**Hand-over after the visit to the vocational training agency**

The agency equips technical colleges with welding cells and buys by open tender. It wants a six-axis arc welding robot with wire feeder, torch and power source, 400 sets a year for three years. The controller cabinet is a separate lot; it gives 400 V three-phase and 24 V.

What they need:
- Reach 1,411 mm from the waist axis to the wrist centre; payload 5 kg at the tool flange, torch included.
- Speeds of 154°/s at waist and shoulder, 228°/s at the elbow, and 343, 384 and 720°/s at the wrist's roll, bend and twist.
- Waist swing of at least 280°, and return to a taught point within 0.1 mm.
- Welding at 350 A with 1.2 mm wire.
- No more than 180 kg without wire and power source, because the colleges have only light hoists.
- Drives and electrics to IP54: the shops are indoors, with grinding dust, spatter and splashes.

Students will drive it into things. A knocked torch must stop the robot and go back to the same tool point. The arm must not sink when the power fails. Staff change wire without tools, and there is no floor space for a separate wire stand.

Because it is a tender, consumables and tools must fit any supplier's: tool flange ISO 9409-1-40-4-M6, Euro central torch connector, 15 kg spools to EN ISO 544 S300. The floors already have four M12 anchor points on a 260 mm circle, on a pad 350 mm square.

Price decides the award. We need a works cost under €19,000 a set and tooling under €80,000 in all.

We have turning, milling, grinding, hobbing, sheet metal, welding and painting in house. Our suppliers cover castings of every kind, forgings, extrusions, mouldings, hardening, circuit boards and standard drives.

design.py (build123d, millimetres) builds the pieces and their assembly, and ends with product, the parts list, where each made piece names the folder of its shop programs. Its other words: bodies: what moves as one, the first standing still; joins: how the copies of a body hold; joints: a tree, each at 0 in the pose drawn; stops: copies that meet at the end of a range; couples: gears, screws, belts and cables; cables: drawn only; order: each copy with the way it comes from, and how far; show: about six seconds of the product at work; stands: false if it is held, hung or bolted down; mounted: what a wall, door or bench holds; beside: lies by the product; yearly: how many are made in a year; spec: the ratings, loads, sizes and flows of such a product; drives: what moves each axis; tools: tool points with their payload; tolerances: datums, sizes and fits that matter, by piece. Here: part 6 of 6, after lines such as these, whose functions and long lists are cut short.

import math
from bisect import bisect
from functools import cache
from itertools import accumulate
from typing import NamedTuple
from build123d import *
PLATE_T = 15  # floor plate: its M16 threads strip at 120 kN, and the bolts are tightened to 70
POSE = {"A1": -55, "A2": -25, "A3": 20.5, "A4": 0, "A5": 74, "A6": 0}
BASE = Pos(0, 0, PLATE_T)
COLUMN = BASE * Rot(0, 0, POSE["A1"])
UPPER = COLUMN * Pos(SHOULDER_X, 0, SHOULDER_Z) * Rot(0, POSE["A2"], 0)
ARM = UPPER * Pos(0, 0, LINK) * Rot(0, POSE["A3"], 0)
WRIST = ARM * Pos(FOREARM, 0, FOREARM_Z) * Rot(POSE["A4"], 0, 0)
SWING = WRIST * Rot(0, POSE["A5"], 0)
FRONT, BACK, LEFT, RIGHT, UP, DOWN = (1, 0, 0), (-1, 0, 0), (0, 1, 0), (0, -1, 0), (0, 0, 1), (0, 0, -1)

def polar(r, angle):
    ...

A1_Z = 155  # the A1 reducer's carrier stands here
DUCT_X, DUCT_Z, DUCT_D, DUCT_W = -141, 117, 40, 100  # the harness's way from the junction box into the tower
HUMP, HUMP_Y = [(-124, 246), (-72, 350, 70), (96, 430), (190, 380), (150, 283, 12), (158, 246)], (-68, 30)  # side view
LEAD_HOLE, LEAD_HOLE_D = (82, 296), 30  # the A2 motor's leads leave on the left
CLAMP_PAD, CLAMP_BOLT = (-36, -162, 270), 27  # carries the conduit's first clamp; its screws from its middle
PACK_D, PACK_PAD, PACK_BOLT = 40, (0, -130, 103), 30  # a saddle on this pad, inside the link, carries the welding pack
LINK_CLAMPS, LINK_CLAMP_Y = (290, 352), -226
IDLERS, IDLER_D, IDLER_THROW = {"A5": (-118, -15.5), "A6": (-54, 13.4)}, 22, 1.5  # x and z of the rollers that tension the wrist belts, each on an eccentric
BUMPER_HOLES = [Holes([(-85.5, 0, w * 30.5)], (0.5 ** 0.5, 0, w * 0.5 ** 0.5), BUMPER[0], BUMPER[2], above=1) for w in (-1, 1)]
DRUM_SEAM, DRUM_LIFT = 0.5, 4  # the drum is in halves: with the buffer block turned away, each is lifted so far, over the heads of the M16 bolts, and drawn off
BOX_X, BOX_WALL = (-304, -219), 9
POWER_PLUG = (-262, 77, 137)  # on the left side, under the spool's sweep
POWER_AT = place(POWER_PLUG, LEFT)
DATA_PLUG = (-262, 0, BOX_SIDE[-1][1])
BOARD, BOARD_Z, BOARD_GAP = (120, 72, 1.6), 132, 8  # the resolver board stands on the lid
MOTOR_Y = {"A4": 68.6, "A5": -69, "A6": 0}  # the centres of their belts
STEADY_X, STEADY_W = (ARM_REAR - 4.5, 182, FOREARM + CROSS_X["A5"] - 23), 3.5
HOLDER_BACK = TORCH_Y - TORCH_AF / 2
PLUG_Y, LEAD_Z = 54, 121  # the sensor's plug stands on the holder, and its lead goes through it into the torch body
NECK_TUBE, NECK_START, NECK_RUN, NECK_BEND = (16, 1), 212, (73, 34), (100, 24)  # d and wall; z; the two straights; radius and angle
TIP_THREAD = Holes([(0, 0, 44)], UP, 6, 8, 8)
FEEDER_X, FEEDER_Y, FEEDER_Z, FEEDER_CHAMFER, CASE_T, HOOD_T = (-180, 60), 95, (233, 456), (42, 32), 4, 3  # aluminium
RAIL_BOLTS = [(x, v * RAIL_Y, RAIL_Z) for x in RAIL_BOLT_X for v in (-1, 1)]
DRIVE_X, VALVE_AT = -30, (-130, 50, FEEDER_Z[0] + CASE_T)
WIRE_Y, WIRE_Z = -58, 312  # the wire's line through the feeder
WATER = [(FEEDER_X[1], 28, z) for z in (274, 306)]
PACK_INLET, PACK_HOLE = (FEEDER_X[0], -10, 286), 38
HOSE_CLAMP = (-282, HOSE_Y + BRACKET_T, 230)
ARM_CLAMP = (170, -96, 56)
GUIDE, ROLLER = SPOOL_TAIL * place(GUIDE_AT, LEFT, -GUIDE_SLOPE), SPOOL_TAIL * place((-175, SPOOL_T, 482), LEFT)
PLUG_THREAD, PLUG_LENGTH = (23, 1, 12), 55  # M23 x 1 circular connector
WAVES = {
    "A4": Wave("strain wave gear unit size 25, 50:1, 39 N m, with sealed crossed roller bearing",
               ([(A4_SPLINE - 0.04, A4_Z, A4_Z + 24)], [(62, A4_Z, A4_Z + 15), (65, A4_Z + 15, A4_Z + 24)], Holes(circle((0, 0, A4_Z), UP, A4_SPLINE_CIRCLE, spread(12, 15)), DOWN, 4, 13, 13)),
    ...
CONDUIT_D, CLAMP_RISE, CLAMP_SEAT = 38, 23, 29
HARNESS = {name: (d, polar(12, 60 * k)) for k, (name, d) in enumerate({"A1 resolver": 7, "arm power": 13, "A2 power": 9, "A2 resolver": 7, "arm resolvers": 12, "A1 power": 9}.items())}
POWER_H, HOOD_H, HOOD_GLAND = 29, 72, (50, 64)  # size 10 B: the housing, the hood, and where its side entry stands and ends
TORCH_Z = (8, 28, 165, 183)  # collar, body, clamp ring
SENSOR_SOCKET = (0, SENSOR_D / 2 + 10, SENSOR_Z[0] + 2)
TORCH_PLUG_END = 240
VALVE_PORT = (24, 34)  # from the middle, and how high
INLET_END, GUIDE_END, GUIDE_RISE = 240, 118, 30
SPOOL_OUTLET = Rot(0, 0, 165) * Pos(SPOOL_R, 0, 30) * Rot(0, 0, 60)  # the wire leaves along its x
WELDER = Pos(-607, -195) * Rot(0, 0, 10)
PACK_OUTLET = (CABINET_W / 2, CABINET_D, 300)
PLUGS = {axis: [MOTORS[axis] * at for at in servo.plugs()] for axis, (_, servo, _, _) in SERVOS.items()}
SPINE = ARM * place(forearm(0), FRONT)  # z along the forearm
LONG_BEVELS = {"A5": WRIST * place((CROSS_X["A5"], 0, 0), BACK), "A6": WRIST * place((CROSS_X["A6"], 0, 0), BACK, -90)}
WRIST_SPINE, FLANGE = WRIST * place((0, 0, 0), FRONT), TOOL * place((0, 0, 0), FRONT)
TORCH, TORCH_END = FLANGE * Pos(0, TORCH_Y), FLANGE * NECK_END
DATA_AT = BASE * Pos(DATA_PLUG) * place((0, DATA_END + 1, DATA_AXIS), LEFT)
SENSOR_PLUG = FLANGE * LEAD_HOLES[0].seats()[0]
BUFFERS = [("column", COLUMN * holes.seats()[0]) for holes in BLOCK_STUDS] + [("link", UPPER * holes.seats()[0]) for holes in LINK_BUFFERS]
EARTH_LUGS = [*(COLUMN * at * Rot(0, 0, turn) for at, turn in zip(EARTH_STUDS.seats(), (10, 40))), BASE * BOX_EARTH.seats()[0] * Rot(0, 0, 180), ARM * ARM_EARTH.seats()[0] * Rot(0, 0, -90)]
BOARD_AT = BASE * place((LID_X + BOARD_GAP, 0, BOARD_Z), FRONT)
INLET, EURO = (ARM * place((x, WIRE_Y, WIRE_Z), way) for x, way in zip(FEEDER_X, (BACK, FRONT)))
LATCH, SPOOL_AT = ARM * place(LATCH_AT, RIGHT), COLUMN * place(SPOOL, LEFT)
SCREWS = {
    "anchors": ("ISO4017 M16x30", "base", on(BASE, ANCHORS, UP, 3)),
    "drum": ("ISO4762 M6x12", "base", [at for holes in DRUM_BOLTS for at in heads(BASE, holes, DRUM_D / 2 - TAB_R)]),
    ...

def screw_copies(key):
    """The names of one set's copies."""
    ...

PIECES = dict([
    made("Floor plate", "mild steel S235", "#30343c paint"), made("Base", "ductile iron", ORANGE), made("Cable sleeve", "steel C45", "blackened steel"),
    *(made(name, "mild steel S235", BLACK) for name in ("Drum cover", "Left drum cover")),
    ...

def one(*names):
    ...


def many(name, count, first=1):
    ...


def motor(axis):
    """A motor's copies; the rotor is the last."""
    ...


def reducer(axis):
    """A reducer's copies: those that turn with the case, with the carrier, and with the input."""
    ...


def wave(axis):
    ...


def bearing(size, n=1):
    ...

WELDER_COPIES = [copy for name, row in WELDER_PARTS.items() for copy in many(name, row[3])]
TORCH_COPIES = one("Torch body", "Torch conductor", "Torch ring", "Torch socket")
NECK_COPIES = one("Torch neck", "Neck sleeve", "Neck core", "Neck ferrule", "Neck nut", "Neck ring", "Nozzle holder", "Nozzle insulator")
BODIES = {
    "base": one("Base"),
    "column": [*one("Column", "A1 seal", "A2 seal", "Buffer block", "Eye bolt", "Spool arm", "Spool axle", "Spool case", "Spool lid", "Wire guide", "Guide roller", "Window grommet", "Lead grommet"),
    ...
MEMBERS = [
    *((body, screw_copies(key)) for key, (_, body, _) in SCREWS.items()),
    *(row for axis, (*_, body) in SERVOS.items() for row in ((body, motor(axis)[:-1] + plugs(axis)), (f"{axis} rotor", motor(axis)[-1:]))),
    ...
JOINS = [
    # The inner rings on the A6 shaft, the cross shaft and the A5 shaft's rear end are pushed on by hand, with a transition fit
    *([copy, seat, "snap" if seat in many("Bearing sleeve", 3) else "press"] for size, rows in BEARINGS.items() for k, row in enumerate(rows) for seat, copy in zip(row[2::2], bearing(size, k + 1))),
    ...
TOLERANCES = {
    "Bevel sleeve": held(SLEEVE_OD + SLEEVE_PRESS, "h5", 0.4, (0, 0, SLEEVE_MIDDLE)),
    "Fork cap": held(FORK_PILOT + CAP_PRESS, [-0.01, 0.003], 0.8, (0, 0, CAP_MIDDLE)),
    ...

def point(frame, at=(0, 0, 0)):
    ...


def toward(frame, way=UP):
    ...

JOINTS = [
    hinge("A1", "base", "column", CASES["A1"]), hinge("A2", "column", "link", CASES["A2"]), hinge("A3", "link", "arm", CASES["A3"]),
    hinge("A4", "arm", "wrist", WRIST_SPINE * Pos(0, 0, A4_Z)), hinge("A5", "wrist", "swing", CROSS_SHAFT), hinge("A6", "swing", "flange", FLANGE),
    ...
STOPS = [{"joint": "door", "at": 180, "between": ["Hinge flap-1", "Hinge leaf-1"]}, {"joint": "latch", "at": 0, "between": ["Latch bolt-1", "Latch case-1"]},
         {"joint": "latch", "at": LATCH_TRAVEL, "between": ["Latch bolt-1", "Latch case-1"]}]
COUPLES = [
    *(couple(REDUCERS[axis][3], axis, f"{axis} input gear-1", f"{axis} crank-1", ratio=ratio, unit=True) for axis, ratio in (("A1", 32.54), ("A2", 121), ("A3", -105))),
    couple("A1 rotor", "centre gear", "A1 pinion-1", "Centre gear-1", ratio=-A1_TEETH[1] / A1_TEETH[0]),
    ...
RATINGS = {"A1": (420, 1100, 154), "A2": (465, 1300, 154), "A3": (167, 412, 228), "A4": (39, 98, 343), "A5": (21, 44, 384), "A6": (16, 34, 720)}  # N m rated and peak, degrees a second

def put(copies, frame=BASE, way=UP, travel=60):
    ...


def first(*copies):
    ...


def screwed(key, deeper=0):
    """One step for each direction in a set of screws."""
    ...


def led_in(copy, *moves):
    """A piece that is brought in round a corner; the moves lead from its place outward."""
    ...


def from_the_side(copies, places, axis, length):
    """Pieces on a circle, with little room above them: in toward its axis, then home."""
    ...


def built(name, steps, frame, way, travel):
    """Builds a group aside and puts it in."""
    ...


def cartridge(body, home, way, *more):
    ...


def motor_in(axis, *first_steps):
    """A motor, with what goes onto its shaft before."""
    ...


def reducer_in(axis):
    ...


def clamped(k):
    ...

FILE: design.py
def wound(name):
    """A wrist belt is laid slack over its two pulleys from the open side, and tensioned after"""
    return {"put": one(name), "in_place": "wound"}


def steady(k):
    """A bearing of the A6 shaft, in its sleeve, between its two snap rings."""
    rear, ahead = ({"put": [ring], "in_place": "opened"} for ring in many("Snap ring", 2, 2 * k - 1))
    return [ahead, *built(f"steady {k}", [first(*bearing("MR128", k)), put(f"Bearing sleeve-{k}", WRIST, BACK, 5)], WRIST, BACK, STEADY_X[k - 1] + 130), rear]


def idler(axis):
    k = list(IDLERS).index(axis) + 1
    return [put([f"Idler eccentric-{k}", f"Idler roller-{k}"], WRIST, RIGHT, 25), *screwed(f"{axis} idler")]


SWING_STEPS = [
    first("Swing body-1"), *cartridge("A6 pinion", SWING, FRONT), put(wave("A6"), SWING, FRONT, 60), *screwed("A6 spline"), *screwed("A6 generator", 40), put("Nose cap-3", FLANGE, UP, 10),
    *built("tool flange", [first("Tool flange-1"), put("Flange dowel-1", FLANGE, UP, 10)], FLANGE, UP, 20), *screwed("tool flange"),  # the dowel is pressed in on the bench, off the gear
    put(wave("A5"), SWING, LEFT, 30), *screwed("A5 spline"), *screwed("swing grease"),
]
A4_STEPS = [  # the wave generator is pressed on in the open, with the shaft standing on its rear end; the rest of the gear is turned on over it
    first("A4 housing-1"), put(bearing("6805", 1), WRIST, BACK, 30), put("Bearing retainer-1", WRIST, BACK, 30), *screwed("A4 retainer", 20), put("A4 shaft-1", WRIST, BACK, 60),
    put("A4 wave generator-1", WRIST, FRONT, 45), put("Circlip-1", WRIST, FRONT, 20),
    *built("A4 output", [first(*(copy for copy in wave("A4") if "generator" not in copy)),
                         *built("centring ring", [first("Centring ring-1"), put("Wrist seal-1", WRIST, BACK, 10)], WRIST, FRONT, 10)], WRIST, FRONT, 50), *screwed("A4 spline"),
]
SHAFT_STEPS = [  # the steady bearings are wider than the hole in the A5 bevel gear: the bare tube goes over them, and both gears go on from the front
    first("A6 shaft-1"), *steady(3), *steady(2), *steady(1), *built("A5 shaft", [first("A5 shaft-1"), put(bearing("6803", 3), WRIST, FRONT, 25)], WRIST, BACK, 600),
    put("A5 shim-1", WRIST, FRONT, 110), put("A5 bevel gear-1", WRIST, FRONT, 110), *screwed("A5 bevel gear"), put("A6 bevel gear-1", WRIST, FRONT, 60), put("Cross pin-1", LONG_BEVELS["A6"], FRONT, 20),
]
WRIST_STEPS = [
    first("Wrist housing-1"), *(put(f"Bumper-{k + 1}", WRIST, holes.way, 10) for k, holes in enumerate(BUMPER_HOLES)), *screwed("wrist grease"),
    *built("wrist shafts", SHAFT_STEPS, WRIST, BACK, 140),
    put("A6 shim-1", WRIST, FRONT, 20), put(bearing("696", 1), WRIST, FRONT, 20), put("End washer-1", WRIST, FRONT, 10), *screwed("A6 shaft"), put("Nose cap-1", WRIST, FRONT, 10),
    *cartridge("A6 bevel", WRIST, RIGHT, put("A6 drive pulley-1", WRIST, RIGHT, 12), *screwed("A6 bevel pulley")),
    *cartridge("A5 bevel", WRIST, RIGHT, put("A5 small pulley-1", WRIST, RIGHT, 24), *screwed("A5 bevel pulley")),
    *built("swing", SWING_STEPS, WRIST, FRONT, 110), *built("fork cap", [first("Fork cap-1"), put(bearing("696", 2), WRIST, RIGHT, 8)], WRIST, LEFT, 25),
    *cartridge("hub bevel", WRIST, RIGHT), put(bearing("6805", 2), WRIST, RIGHT, 30), *screwed("fork"),
    *built("A6 hub pulley", [first("A6 hub pulley-1"), put(bearing("MR128", 4), WRIST, RIGHT, 6)], WRIST, RIGHT, 20), *screwed("hub bevel pulley", 30), *screwed("hub key hole"),
    wound("A6 wrist belt"), *idler("A6"),
    *built("A5 cross shaft", [first("A5 cross shaft-1"), put("A5 large pulley-1", WRIST, RIGHT, 12), *screwed("A5 large pulley")], WRIST, RIGHT, 110),
    put("End washer-2", WRIST, LEFT, 20), *screwed("A5 generator", 12), put("Nose cap-2", WRIST, LEFT, 10), put("Idler spacer-1", WRIST, RIGHT, 25), wound("A5 wrist belt"), *idler("A5"),
    put("Wrist gasket-1", WRIST, RIGHT, 16), put("Wrist cover-1", WRIST, RIGHT, 18), *screwed("wrist cover"),
    *built("A4 gear", A4_STEPS, WRIST, BACK, 570),
    *from_the_side(screw_copies("A4 output"), SCREWS["A4 output"][2], SPINE, 17),
    *built("A4 shaft pulley", [first("A4 shaft pulley-1"), put(bearing("6803", 2), WRIST, BACK, 8)], WRIST, BACK, 75), *screwed("A4 shaft pulley"),
    put("A5 shaft pulley-1", WRIST, BACK, 35), *screwed("A5 shaft pulley"),
]
FEEDER_STEPS = [
    first("Feeder rear-1"), put("Feeder front-1", ARM, FRONT, 10), put("Wire drive-1", ARM, UP, 240), *screwed("wire drive"), put("Gas valve-1", ARM, UP, 240), *screwed("gas valve"),
    put("Wire inlet-1", INLET, UP, 40), *screwed("wire inlet"), put("Euro socket-1", EURO, UP, 45), *screwed("Euro socket"),
    put(many("Water coupling", 2), ARM, FRONT, 15),
    *(led_in(nut, (toward(ARM, BACK), 14), (toward(ARM, LEFT), 100)) for nut in many("Coupling nut", 2)), put("Pack grommet-1", ARM, BACK, 10), put("Hose bracket-1", ARM, BACK, 10), *screwed("hose bracket"), *clamped(5),
]
ARM_STEPS = [
    first("Arm-1"), put("A3 seal-1", ARM, LEFT, 20), *reducer_in("A3"), *motor_in("A3"), *screwed("A3 input gear", 60), *screwed("arm grease"), *screwed("arm vent"), put("Stop pin-1", ARM, RIGHT, 35),
    put("Earth lug-4", ARM, RIGHT, 10), *screwed("arm earth"),
    put("Clamp bracket-1", ARM, RIGHT, 60), *screwed("clamp bracket"), *clamped(4),
    *built("wrist", WRIST_STEPS, ARM, FRONT, 500), *from_the_side(screw_copies("forearm"), SCREWS["forearm"][2], SPINE, 26), put(many("Plate dowel", 2), ARM, BACK, 10),
    put("A4 belt-1", ARM, BACK, 45), put("A5 belt-1", ARM, BACK, 25),  # the endless belts go over the shafts' free ends before the plate closes them; each motor's pulley slides into its belt
    *built("motor plate", [first("Motor plate-1"), put(bearing("6803", 1), ARM, FRONT, 8)], ARM, BACK, 25), *screwed("motor plate"),
    *motor_in("A4", put("Motor pulley-1", ARM, FRONT, 20), *screwed("A4 motor pulley")),
    *motor_in("A5", put("A5 motor pulley-1", ARM, FRONT, 25), *screwed("A5 motor pulley")),
    *motor_in("A6", put("Coupling-1", ARM, FRONT, 30)), *screwed("key hole"), put(many("Belt cap", 2), ARM, UP, 20),
]
COLUMN_STEPS = [
    first("Column-1"), put("A1 seal-1", COLUMN, DOWN, 80),
    *built("A1 gear", [first(*sum(reducer("A1"), [])), put("Centre gear-1", COLUMN, UP, 35), put(bearing("6814"), COLUMN, UP, 12)], COLUMN, DOWN, 70), *screwed("A1 case"),
    *motor_in("A1", put("A1 pinion-1", COLUMN, DOWN, 40), *screwed("A1 pinion")), put("A2 seal-1", COLUMN, LEFT, 70), *reducer_in("A2"), *motor_in("A2"),
    *screwed("A2 input gear", 45), *screwed("column grease"), put("Eye bolt-1", COLUMN, UP, 20),
    put(many("Earth lug", 2), COLUMN, RIGHT, 10), *screwed("earth"), *clamped(1), put("Window grommet-1", COLUMN, RIGHT, 40), put("Lead grommet-1", COLUMN, LEFT, 15),
]
ORDER = [
    first("Base-1"), put("Cable sleeve-1", travel=25), put("A1 face O-ring-1", travel=130), *screwed("base grease"),
    put(many("Stop dowel", 2), BASE, BACK, 20), put("Stop dog-1", BASE, BACK, 20), *screwed("stop dog"), *built("column", COLUMN_STEPS, BASE, UP, 130), *screwed("A1 carrier"),
    *built("floor plate", [first("Floor plate-1"), put(many("Foot dowel", 2), travel=12)], BASE, DOWN, 15),
    *from_the_side(many("Anchor washer", 4), SCREWS["anchors"][2], BASE, 10), *from_the_side(screw_copies("anchors"), SCREWS["anchors"][2], BASE, 40),
    put("Junction box-1", BASE, BACK, 40), *screwed("junction box"), put("Harness clamp-1", BASE, BACK, 110), put("Earth lug-3", BASE, BACK, 90), *screwed("box earth", 80),
    put("Power socket-1", BASE, LEFT, 10), *screwed("power socket"), put("Data socket-1", travel=10), *screwed("data socket"), put("Box gasket-1", BASE, BACK, 10),
    *built("box lid", [first("Box lid-1"), put(many("Standoff", 4), BASE, BACK, 10), put("Resolver board-1", BASE, FRONT, 10), *screwed("board")], BASE, BACK, 20), *screwed("box lid"),
    put("Power plug-1", BASE, LEFT, 15), put("Data plug-1", BASE, LEFT, 20),
    led_in("Drum cover-1", (UP, DRUM_LIFT), (RIGHT, 220)), led_in("Left drum cover-1", (UP, DRUM_LIFT), (LEFT, 220)), *screwed("drum"),
    *(led_in(dowel, (DOWN, 20), (toward(COLUMN, FRONT), 120)) for dowel in many("Stop dowel", 2, 3)), put("Buffer block-1", COLUMN, DOWN, 20),
    *from_the_side(screw_copies("buffer block"), SCREWS["buffer block"][2], BASE, 27), *(put(f"Buffer-{k + 1}", at, UP, 10) for k, (_, at) in enumerate(BUFFERS[:2])),
    *built("link", [first("Link arm-1"), put(one("A2 face O-ring", "A3 face O-ring"), UPPER, LEFT, 10),
                    led_in("Pack clamp-1", (toward(UPPER, RIGHT), 5), (toward(UPPER, DOWN), PACK_PAD[2]), (toward(UPPER, RIGHT), 90)), *screwed("pack clamp"),
                    *(put(f"Buffer-{k + 3}", at, UP, 10) for k, (_, at) in enumerate(BUFFERS[2:])), *clamped(2), *clamped(3), *screwed("link grease", 50)], UPPER, RIGHT, 40),
    put("A2 dowel-1", UPPER, RIGHT, 90), put("A2 pressure ring-1", UPPER, RIGHT, 80), *screwed("A2 carrier"),
    *built("arm", ARM_STEPS, ARM, LEFT, 40), put("A3 dowel-1", UPPER, RIGHT, 70), put("A3 pressure ring-1", UPPER, RIGHT, 60), *screwed("A3 carrier"),
    *built("adapter", [first("Sensor adapter-1"), put("Tool dowel-1", FLANGE, UP, 10)], FLANGE, UP, 10), *screwed("adapter"), put(one("Collision sensor", "Sensor boot", "Sensor switch"), FLANGE, UP, 10), *screwed("sensor"),
    *built("torch", [first("Torch holder-1"), put("Tool dowel-2", FLANGE, DOWN, 10), put(many("Tool dowel", 2, 3), FLANGE, LEFT, 10), put(TORCH_COPIES, FLANGE, LEFT, 10), *screwed("torch"),
                     put("Sensor plug-1", FLANGE, DOWN, 12), *screwed("holder sides")], FLANGE, UP, 20), *screwed("holder"),
    put(NECK_COPIES, TORCH, UP, 40), put("Contact tip-1", TORCH_END, UP, 10), put("Gas nozzle-1", TORCH_END, UP, 62),
    put("Feeder bracket-1", ARM, UP, 20), *screwed("feeder bracket"), put(many("Feeder rail", 2), ARM, UP, 10), *built("feeder", FEEDER_STEPS, ARM, UP, 20),
    put(many("Shoulder bush", 4), ARM, UP, 15), *screwed("feeder case"),
    *(led_in(nut, (toward(ARM, DOWN), 11), (toward(ARM, (0, y, 0)), 120)) for nut, (_, y, _) in zip(many("Feeder nut", 4), RAIL_BOLTS)),
    put("Feeder hood-1", ARM, LEFT, 20), *screwed("feeder hood"), put("Feeder skirt-1", ARM, RIGHT, 20), *screwed("feeder skirt"), *screwed("skirt threads"),
    *built("door", [first("Feeder door-1"), put(one("Latch case", "Latch bolt"), LATCH, DOWN, 15), *screwed("latch")], ARM, UP, 250),
    *(put([f"Hinge leaf-{k}", f"Hinge flap-{k}"], ARM, UP, 10) for k in (1, 2)), *screwed("hood hinges"), *screwed("door hinges"), put(one("Torch plug", "Plug collar"), EURO, UP, 20),
    put("Spool arm-1", COLUMN, LEFT, 20), *screwed("spool arm"), put("Wire guide-1", COLUMN * GUIDE, UP, 10), *screwed("wire guide"), put("Guide roller-1", COLUMN * ROLLER, UP, 10), *screwed("guide roller"),
    put(one("Spool axle", "Spool case", "Spool hub"), SPOOL_AT, UP, 10), *screwed("spool axle"), put("Wire spool-1", SPOOL_AT, UP, 120), put("Spool nut-1", SPOOL_AT, UP, 15), put("Spool lid-1", SPOOL_AT, UP, 80),
    put(WELDER_COPIES, BASE, BACK, 100),
]


def route(body, frame, *rows):
    """Points of a cable's way in one link: x, y, z, and the direction where it is given."""
    return [(body, Vector(point(frame, row[:3])), Vector(toward(frame, row[3])) if len(row) > 3 else None) for row in rows]


def into(body, plug):
    return route(body, plug, (0, 0, PLUG_LENGTH, DOWN))


def headed(way):
    """Fills in the directions that aren't given."""
    return [(body, at, ahead or ((at - way[k - 1][1]).normalized() + (way[k + 1][1] - at).normalized()).normalized()) for k, (body, at, ahead) in enumerate(way)]


def beside(way, aside):
    """One cable's line in a bundle that follows a way."""
    line, across = [], Vector(LEFT)
    for body, at, ahead in headed(way):
        across = (across - ahead * across.dot(ahead)).normalized()
        line.append((body, at + across * aside[0] + ahead.cross(across) * aside[1], ahead))
    return line


def cable(d, *parts, finish="black rubber"):
    return {"d": d, "finish": finish, "through": [[body, [round(v, 2) for v in at], [round(v, 4) for v in ahead]] for body, at, ahead in headed(sum(parts, []))]}


def harness(name, *rest):
    """A lead from the power socket or the resolver board, through the hollow A1 reducer."""
    d, (u, v) = HARNESS[name]
    start = route("base", BASE, *((POWER_PLUG[0] - 6, y, POWER_PLUG[2] + 2 * v, RIGHT) for y in (POWER_PLUG[1], 55))) if "power" in name else route("base", BOARD_AT, (u, -15, BOARD[2], UP))
    return cable(d, start, beside(THROUGH_A1, (u, v)), *rest)


CLAMP_Y, LINK_CONDUIT_Y, ARM_CONDUIT_X, PACK_Y = CLAMP_PAD[1] - CLAMP_RISE, LINK_CLAMP_Y - CLAMP_RISE, ARM_CLAMP[0] + CLAMP_RISE, HOSE_CLAMP[1] + CLAMP_RISE
THROUGH_A1 = [*route("base", BASE, (BOX_X[1] - BOX_WALL, 0, DUCT_Z, FRONT), (-105, 0, DUCT_Z, FRONT), (-38, 0, 92, FRONT), (0, 0, A1_Z - 16, UP)), *route("column", COLUMN, (0, 0, 262, UP))]
TO_CONDUIT = route("column", COLUMN, (-32, -26, 312, (-0.6, -0.7, 0.3)), (-66, -68, 310), (-112, -132, 286), (-52, CLAMP_Y, CLAMP_PAD[2], FRONT))
UNDER_ARM = route("arm", ARM, (ARM_CONDUIT_X, ARM_CLAMP[1] + 12, ARM_CLAMP[2], LEFT), (188, -10, 48), (120, 48, 52, BACK), (0, 48, 57, BACK), (-50, 44, 55, BACK))
PACK_IN = route("column", COLUMN, (162, -166, 428))
IN_SADDLE = route("link", UPPER, *((0, PACK_PAD[1] - PACK_D / 2, PACK_PAD[2] + dz, UP) for dz in (-12, 30)))
THROUGH_LINK = route("link", UPPER, (0, -160, 320, UP), (26, -143, 465), (13, -143, 548))
PACK_OUT = route("arm", ARM, (-25, -178, -7, (-1, -0.55, 0.25)))
PACK_END = route("arm", ARM, (HOSE_CLAMP[0], PACK_Y, HOSE_CLAMP[2] + 11, UP), (-273, -45, 279), (-243, -18, 295, (1, 0.6, 0)), (*PACK_INLET, FRONT))
WELDING_LEAD, PACK_RING = 16, 12  # H01N2-D 70 mm2, and the radius at which the hoses and thin leads lie round it
HOSE_START = (FEEDER_X[1] + TORCH_PLUG_END, WIRE_Y, WIRE_Z, FRONT)
WIRE_D = 1.2

# Supply, from the controller's cabinet through the two sockets on the junction box:
#   560 V DC link -> six inverters in the cabinet -> power socket -> A1 and A2 power leads (11 A peak each) and the arm's power cable (A3, 7 A; A4 to A6, 5 A peak each); all carry earth.
#   24 V, 3 A -> the cabinet's brake outputs -> the same cables -> the six holding brakes. The stop button in the cabinet opens the drives' contactor and drops the brakes.
#   24 V, 0.3 A -> data socket -> resolver board (5 V, 3.3 V, 9 V for the excitation) -> three resolver cables -> the six resolvers; positions go back by RS-485.
#     Each motor's PTC -> a fourth pair in its resolver cable -> the board's temperature input; the cabinet stops the drives if one is hot or its pair is open.
#     When it fails, the board's 4700 uF keep it counting for 0.35 s, and the brakes stop every axis within 0.25 s. A count that was not stored at standstill is void, and the axis is mastered anew.
#   Power source: 350 A -> welding cable, 70 mm2 -> Euro socket -> torch hose; 42 V, 3 A -> control cable -> wire drive; 24 V -> gas valve; collision sensor -> its lead in the torch hose -> control cable.
#   The welding current goes on through the torch's conductor, the neck's core and the contact tip into the wire, and back by the work lead to the minus socket; that lead belongs to the welding table.
#   Gas: pack -> gas valve -> Euro socket -> torch hose -> neck -> four holes -> nozzle. Water: cooler -> pack -> lower coupling -> conductor -> the neck's core and back -> upper coupling -> pack -> cooler.
#   Earth: power socket -> a stud in the junction box; from the harness, two studs on the column and one on the arm. Fuses and mains switches are in the cabinet and the power source.
CABLES = [
    *(harness(name, beside(TO_CONDUIT, (0, side * 7))) for name, side in (("arm power", 1), ("arm resolvers", -1))),
    cable(7, route("base", BASE, (*DATA_PLUG, DOWN), (-266, 8, 190)), route("base", BOARD_AT, (40, 24, BOARD[2], DOWN))),
    cable(20, route("base", BASE * POWER_AT, *((0, y, POWER_H + HOOD_GLAND[0], LEFT) for y in (HOOD_GLAND[1], POWER_PLUG[2] + PLATE_T)))),  # to the controller, under the floor
    cable(10, route("base", DATA_AT, (0, 0, PLUG_LENGTH, UP)), route("base", BASE, *((DATA_PLUG[0], 205, z, DOWN) for z in (150, -PLATE_T)))),
    *(harness(name, route("column", COLUMN, (-30, -34 + 12 * k, 312, (-0.6, -0.8, 0.1)), (-72 + 14 * k, -70, 294 + 34 * k), (-128 - 12 * k, -62, 312 + 22 * k), (-135 - 12 * k, -20, 372 + 40 * k)), into("column", plug))
      for k, (name, plug) in enumerate(zip(("A1 power", "A1 resolver"), PLUGS["A1"]))),
    *(harness(name, route("column", COLUMN, (50, -14, 306 + 9 * k), (LEAD_HOLE[0] + 5 - 10 * k, HUMP_Y[1], LEAD_HOLE[1], LEFT), (76 - 8 * k, 76 + 44 * k, 312)), into("column", plug))
      for k, (name, plug) in enumerate(zip(("A2 power", "A2 resolver"), PLUGS["A2"]))),
    cable(4, route("column", EARTH_LUGS[0], (-15, 0, 3, BACK)), route("column", COLUMN, (-70, -118, 280), (-96, -164, 276, (0.2, -1, 0))), finish="#e8c81e plastic"),
    cable(4, route("column", EARTH_LUGS[1], (-15, 0, 3, BACK)), route("column", COLUMN, (-56, -108, 286), (-84, -160, 272, (0.2, -1, 0))), finish="#e8c81e plastic"),
    cable(4, route("base", BASE, (POWER_PLUG[0] + 10, POWER_PLUG[1], POWER_PLUG[2] + 26, RIGHT), (-244, 54, 176)), route("base", EARTH_LUGS[2], (-15, 0, 3, FRONT)), finish="#e8c81e plastic"),
    cable(4, route("arm", EARTH_LUGS[3], (-15, 0, 3, BACK)), route("arm", ARM, (125, -64, 104), (178, -62, 98), (ARM_CONDUIT_X, ARM_CLAMP[1] + 12, ARM_CLAMP[2] + 13, RIGHT)), finish="#e8c81e plastic"),
    # The conduit's bow at the elbow is 530 long between its clamps; the stretched arm takes 505 of it.
    cable(CONDUIT_D, route("column", COLUMN, (-52, CLAMP_Y, CLAMP_PAD[2], FRONT), (20, CLAMP_Y - 6, CLAMP_PAD[2]), (116, -222, 300), (166, -242, 385)),
          route("link", UPPER, (18, LINK_CONDUIT_Y, 110), *((0, LINK_CONDUIT_Y, z, UP) for z in LINK_CLAMPS), (14, -280, 454), (98, -333, 520)),
          route("arm", ARM, (179, -316, 14), (213, -255, 46), (ARM_CONDUIT_X, ARM_CLAMP[1] - 11, ARM_CLAMP[2], LEFT), (ARM_CONDUIT_X, ARM_CLAMP[1] + 12, ARM_CLAMP[2], LEFT))),
    cable(18, UNDER_ARM),
    *(cable(8, route("arm", ARM, (-50, 44, 55, BACK), (-104 - 10 * k, 75 + 25 * k, 0)), into("arm", plug)) for k, plug in enumerate(PLUGS["A3"])),
    *(cable(7, route("arm", ARM, (-50, 44, 55, BACK), (-105, (44 + MOTOR_Y[axis] + 30 * k - 15) / 2, 50)), into("arm", plug)) for axis in WAVES for k, plug in enumerate(PLUGS[axis])),
    # The welding pack runs from the power source to the robot's foot in a duct under the floor, where 2 m of slack lie for A1
    # Its six leads and hoses run in one unbroken sleeve from there to the feeder, held by the saddle in the link and the clamp on the hose bracket.
    # In the link the sleeve lies flat, and is drawn round at its thickness
    cable(CONDUIT_D, route("base", WELDER, (PACK_OUTLET[0], PACK_OUTLET[1] + 12, PACK_OUTLET[2], LEFT), (PACK_OUTLET[0], PACK_OUTLET[1] + 150, 150, DOWN), (PACK_OUTLET[0], PACK_OUTLET[1] + 150, 0, DOWN))),
    cable(PACK_D, route("base", COLUMN, (166, -238, -PLATE_T, UP)), route("column", COLUMN, (177, -226, 210), (175, -223, 313)), PACK_IN, IN_SADDLE, finish="#26262a fabric"),
    cable(30, IN_SADDLE[1:], THROUGH_LINK, PACK_OUT, finish="#26262a fabric"),
    cable(CONDUIT_D, PACK_OUT, route("arm", ARM, (-137, -194, 0), (-276, -97, 68), (HOSE_CLAMP[0], PACK_Y, HOSE_CLAMP[2] - 11, UP), (HOSE_CLAMP[0], PACK_Y, HOSE_CLAMP[2] + 11, UP)), finish="#26262a fabric"),
    cable(WELDING_LEAD, PACK_END, route("arm", ARM, (-110, -46, 268), (-30, -68, 252, FRONT), (40, WIRE_Y - 6, WIRE_Z - 14, (0.5, 0, 1)))),
    cable(7, beside(PACK_END, polar(PACK_RING, 60)), route("arm", ARM, (-120, 14, 304), (DRIVE_X - 31, 40, WIRE_Z, FRONT)), finish="#a01820 plastic"),
    cable(7, beside(PACK_END, polar(PACK_RING, 0)), route("arm", ARM, (-136, 16, 314), (VALVE_AT[0] + VALVE_PORT[0], VALVE_AT[1], VALVE_AT[2] + VALVE_PORT[1], DOWN))),
    cable(7, route("arm", ARM, (VALVE_AT[0] - VALVE_PORT[0], VALVE_AT[1], VALVE_AT[2] + VALVE_PORT[1], UP), (-100, 30, 392), (10, -24, 388), (42, WIRE_Y, WIRE_Z + 15, DOWN))),
    cable(4, beside(PACK_END, polar(PACK_RING, -45)), route("arm", ARM, (-126, 22, 316), (*VALVE_AT[:2], VALVE_AT[2] + 56, DOWN))),
    cable(8, beside(PACK_END, polar(PACK_RING, -90)), route("arm", ARM, (-126, -4, 266), (-76, 20, 258), (-8, 28, 258), (FEEDER_X[1] - 12, *WATER[0][1:], FRONT)), finish="#2050b0 plastic"),
    cable(8, beside(PACK_END, polar(PACK_RING, 110)), route("arm", ARM, (-122, -12, 326), (-52, 16, 364), (6, 26, 342), (FEEDER_X[1] - 12, *WATER[1][1:], FRONT)), finish="#a01820 plastic"),
    # The wire, from the spool to the torch's plug. At work a liner of 2 m is plugged in between the two bend guards
    cable(WIRE_D, route("column", SPOOL_AT * SPOOL_OUTLET, (-78, 0, 0, FRONT), (4, 0, 0, FRONT)), route("column", COLUMN, (-248, 166, 440)),
          route("column", COLUMN * GUIDE, (-14, 0, GUIDE_RISE, FRONT), (GUIDE_END, 0, GUIDE_RISE, FRONT)),
          route("arm", ARM, (FEEDER_X[0] - INLET_END - 150, WIRE_Y + 30, WIRE_Z - 170), *((x, WIRE_Y, WIRE_Z, FRONT) for x in (FEEDER_X[0] - INLET_END, DRIVE_X, HOSE_START[0]))), finish="copper"),
    cable(4, route("flange", TORCH, *((0, 0, z, UP) for z in (TORCH_Z[0], NECK_START + NECK_RUN[0]))),  # the liner, which leads the wire on to the contact tip
          route("flange", TORCH_END, *((0, 0, z, UP) for z in (-NECK_RUN[1], TIP_THREAD.at[0][2] - 6))), finish="steel"),
    cable(32, route("arm", ARM, HOSE_START, (376, -55, 314), (473, -45, 300), (565, -32, 280), (690, -12, 222)), route("flange", TORCH, (0, 0, TORCH_Z[0], UP))),
    *(cable(9, route("arm", ARM, (x + 50, y, z, FRONT), (186, 28, z - 42), (284, 12, 200 - 8 * k), (368 - 16 * k, -22, 238), (298 - 12 * k, WIRE_Y + 8, WIRE_Z - 19 - 2 * k, (-0.8, -0.3, 0.6)))) for k, (x, y, z) in enumerate(WATER[::-1])),
    *(cable(5, route("arm", ARM, (-268, -48, 266, DOWN), (-215, -42, 196 - 8 * k), (-122, -76, 186), (60, -84, 182), (158 + 12 * k, -100, 215), (170 + 12 * k, -90, 318), (240, WIRE_Y, 334, (1, 0.3, -0.5))))
      for k in (0, 1)),
    cable(3, route("flange", FLANGE, (0, SENSOR_SOCKET[1] + 7, SENSOR_SOCKET[2] + 38, UP)), route("flange", SENSOR_PLUG, (0, 0, 42, DOWN))),
    cable(2, route("flange", SENSOR_PLUG, (0, 0, -8, DOWN)), route("flange", FLANGE, *((0, y, LEAD_Z, LEFT) for y in (PLUG_Y + 8, HOLDER_BACK)))),
]

product = {
    "name": "Six-axis arc welding robot",
    "yearly": 400,
    "pieces": PIECES,
    "bodies": {body: [*copies, *(copy for home, more in MEMBERS if home == body for copy in more)] for body, copies in BODIES.items()},
    "joins": JOINS,
    "tolerances": {name: {"features": features} for name, features in TOLERANCES.items()},
    "joints": JOINTS,
    "stops": STOPS,
    "couples": COUPLES,
    "drives": [{"joint": axis, "by": [motor(axis)[1], motor(axis)[-1]], "rated": rated, "peak": peak, "speed": speed, "brake": True, **({"with": "A4"} if axis in ("A5", "A6") else {})}
               for axis, (rated, peak, speed) in RATINGS.items()],
    "tools": [{"on": "Tool flange-1", "at": point(FLANGE), "payload_kg": 5}],
    "cables": CABLES,
    "order": ORDER,
    "show": [{"move": {"A1": 25, "A2": 55, "A3": -15, "A5": -35}, "seconds": 1.4}, {"move": {"A1": -45, "A4": 20, "A6": -40, "spool": 140}, "seconds": 2, "steady": True},
             {"move": {"A2": 20, "A3": -45, "A4": -35, "A5": -135, "A6": 40}, "seconds": 1.3}, {"move": {axis: 0 for axis in POSE}, "seconds": 1.3}],
    "stands": False,
    "mounted": ["Floor plate-1"],
    "beside": WELDER_COPIES,
    # The arm's 127 kg, and by estimate 12 kg of floor plate, 11 of feeder, 3 of torch and 5 of spool holder; without wire and power source.
    "spec": {"grams": 158000, "volts": 400, "watts": 2000, "ip": 54, "mates": [["Tool flange-1", "PCD 40"]],
             "flows": [{"of": "shielding gas", "bar": 0.2, "in": point(TORCH, (0, 0, TORCH_Z[0] + 3)), "out": point(TORCH_END, (6, 0, 58)), "bore": 2}]},
}
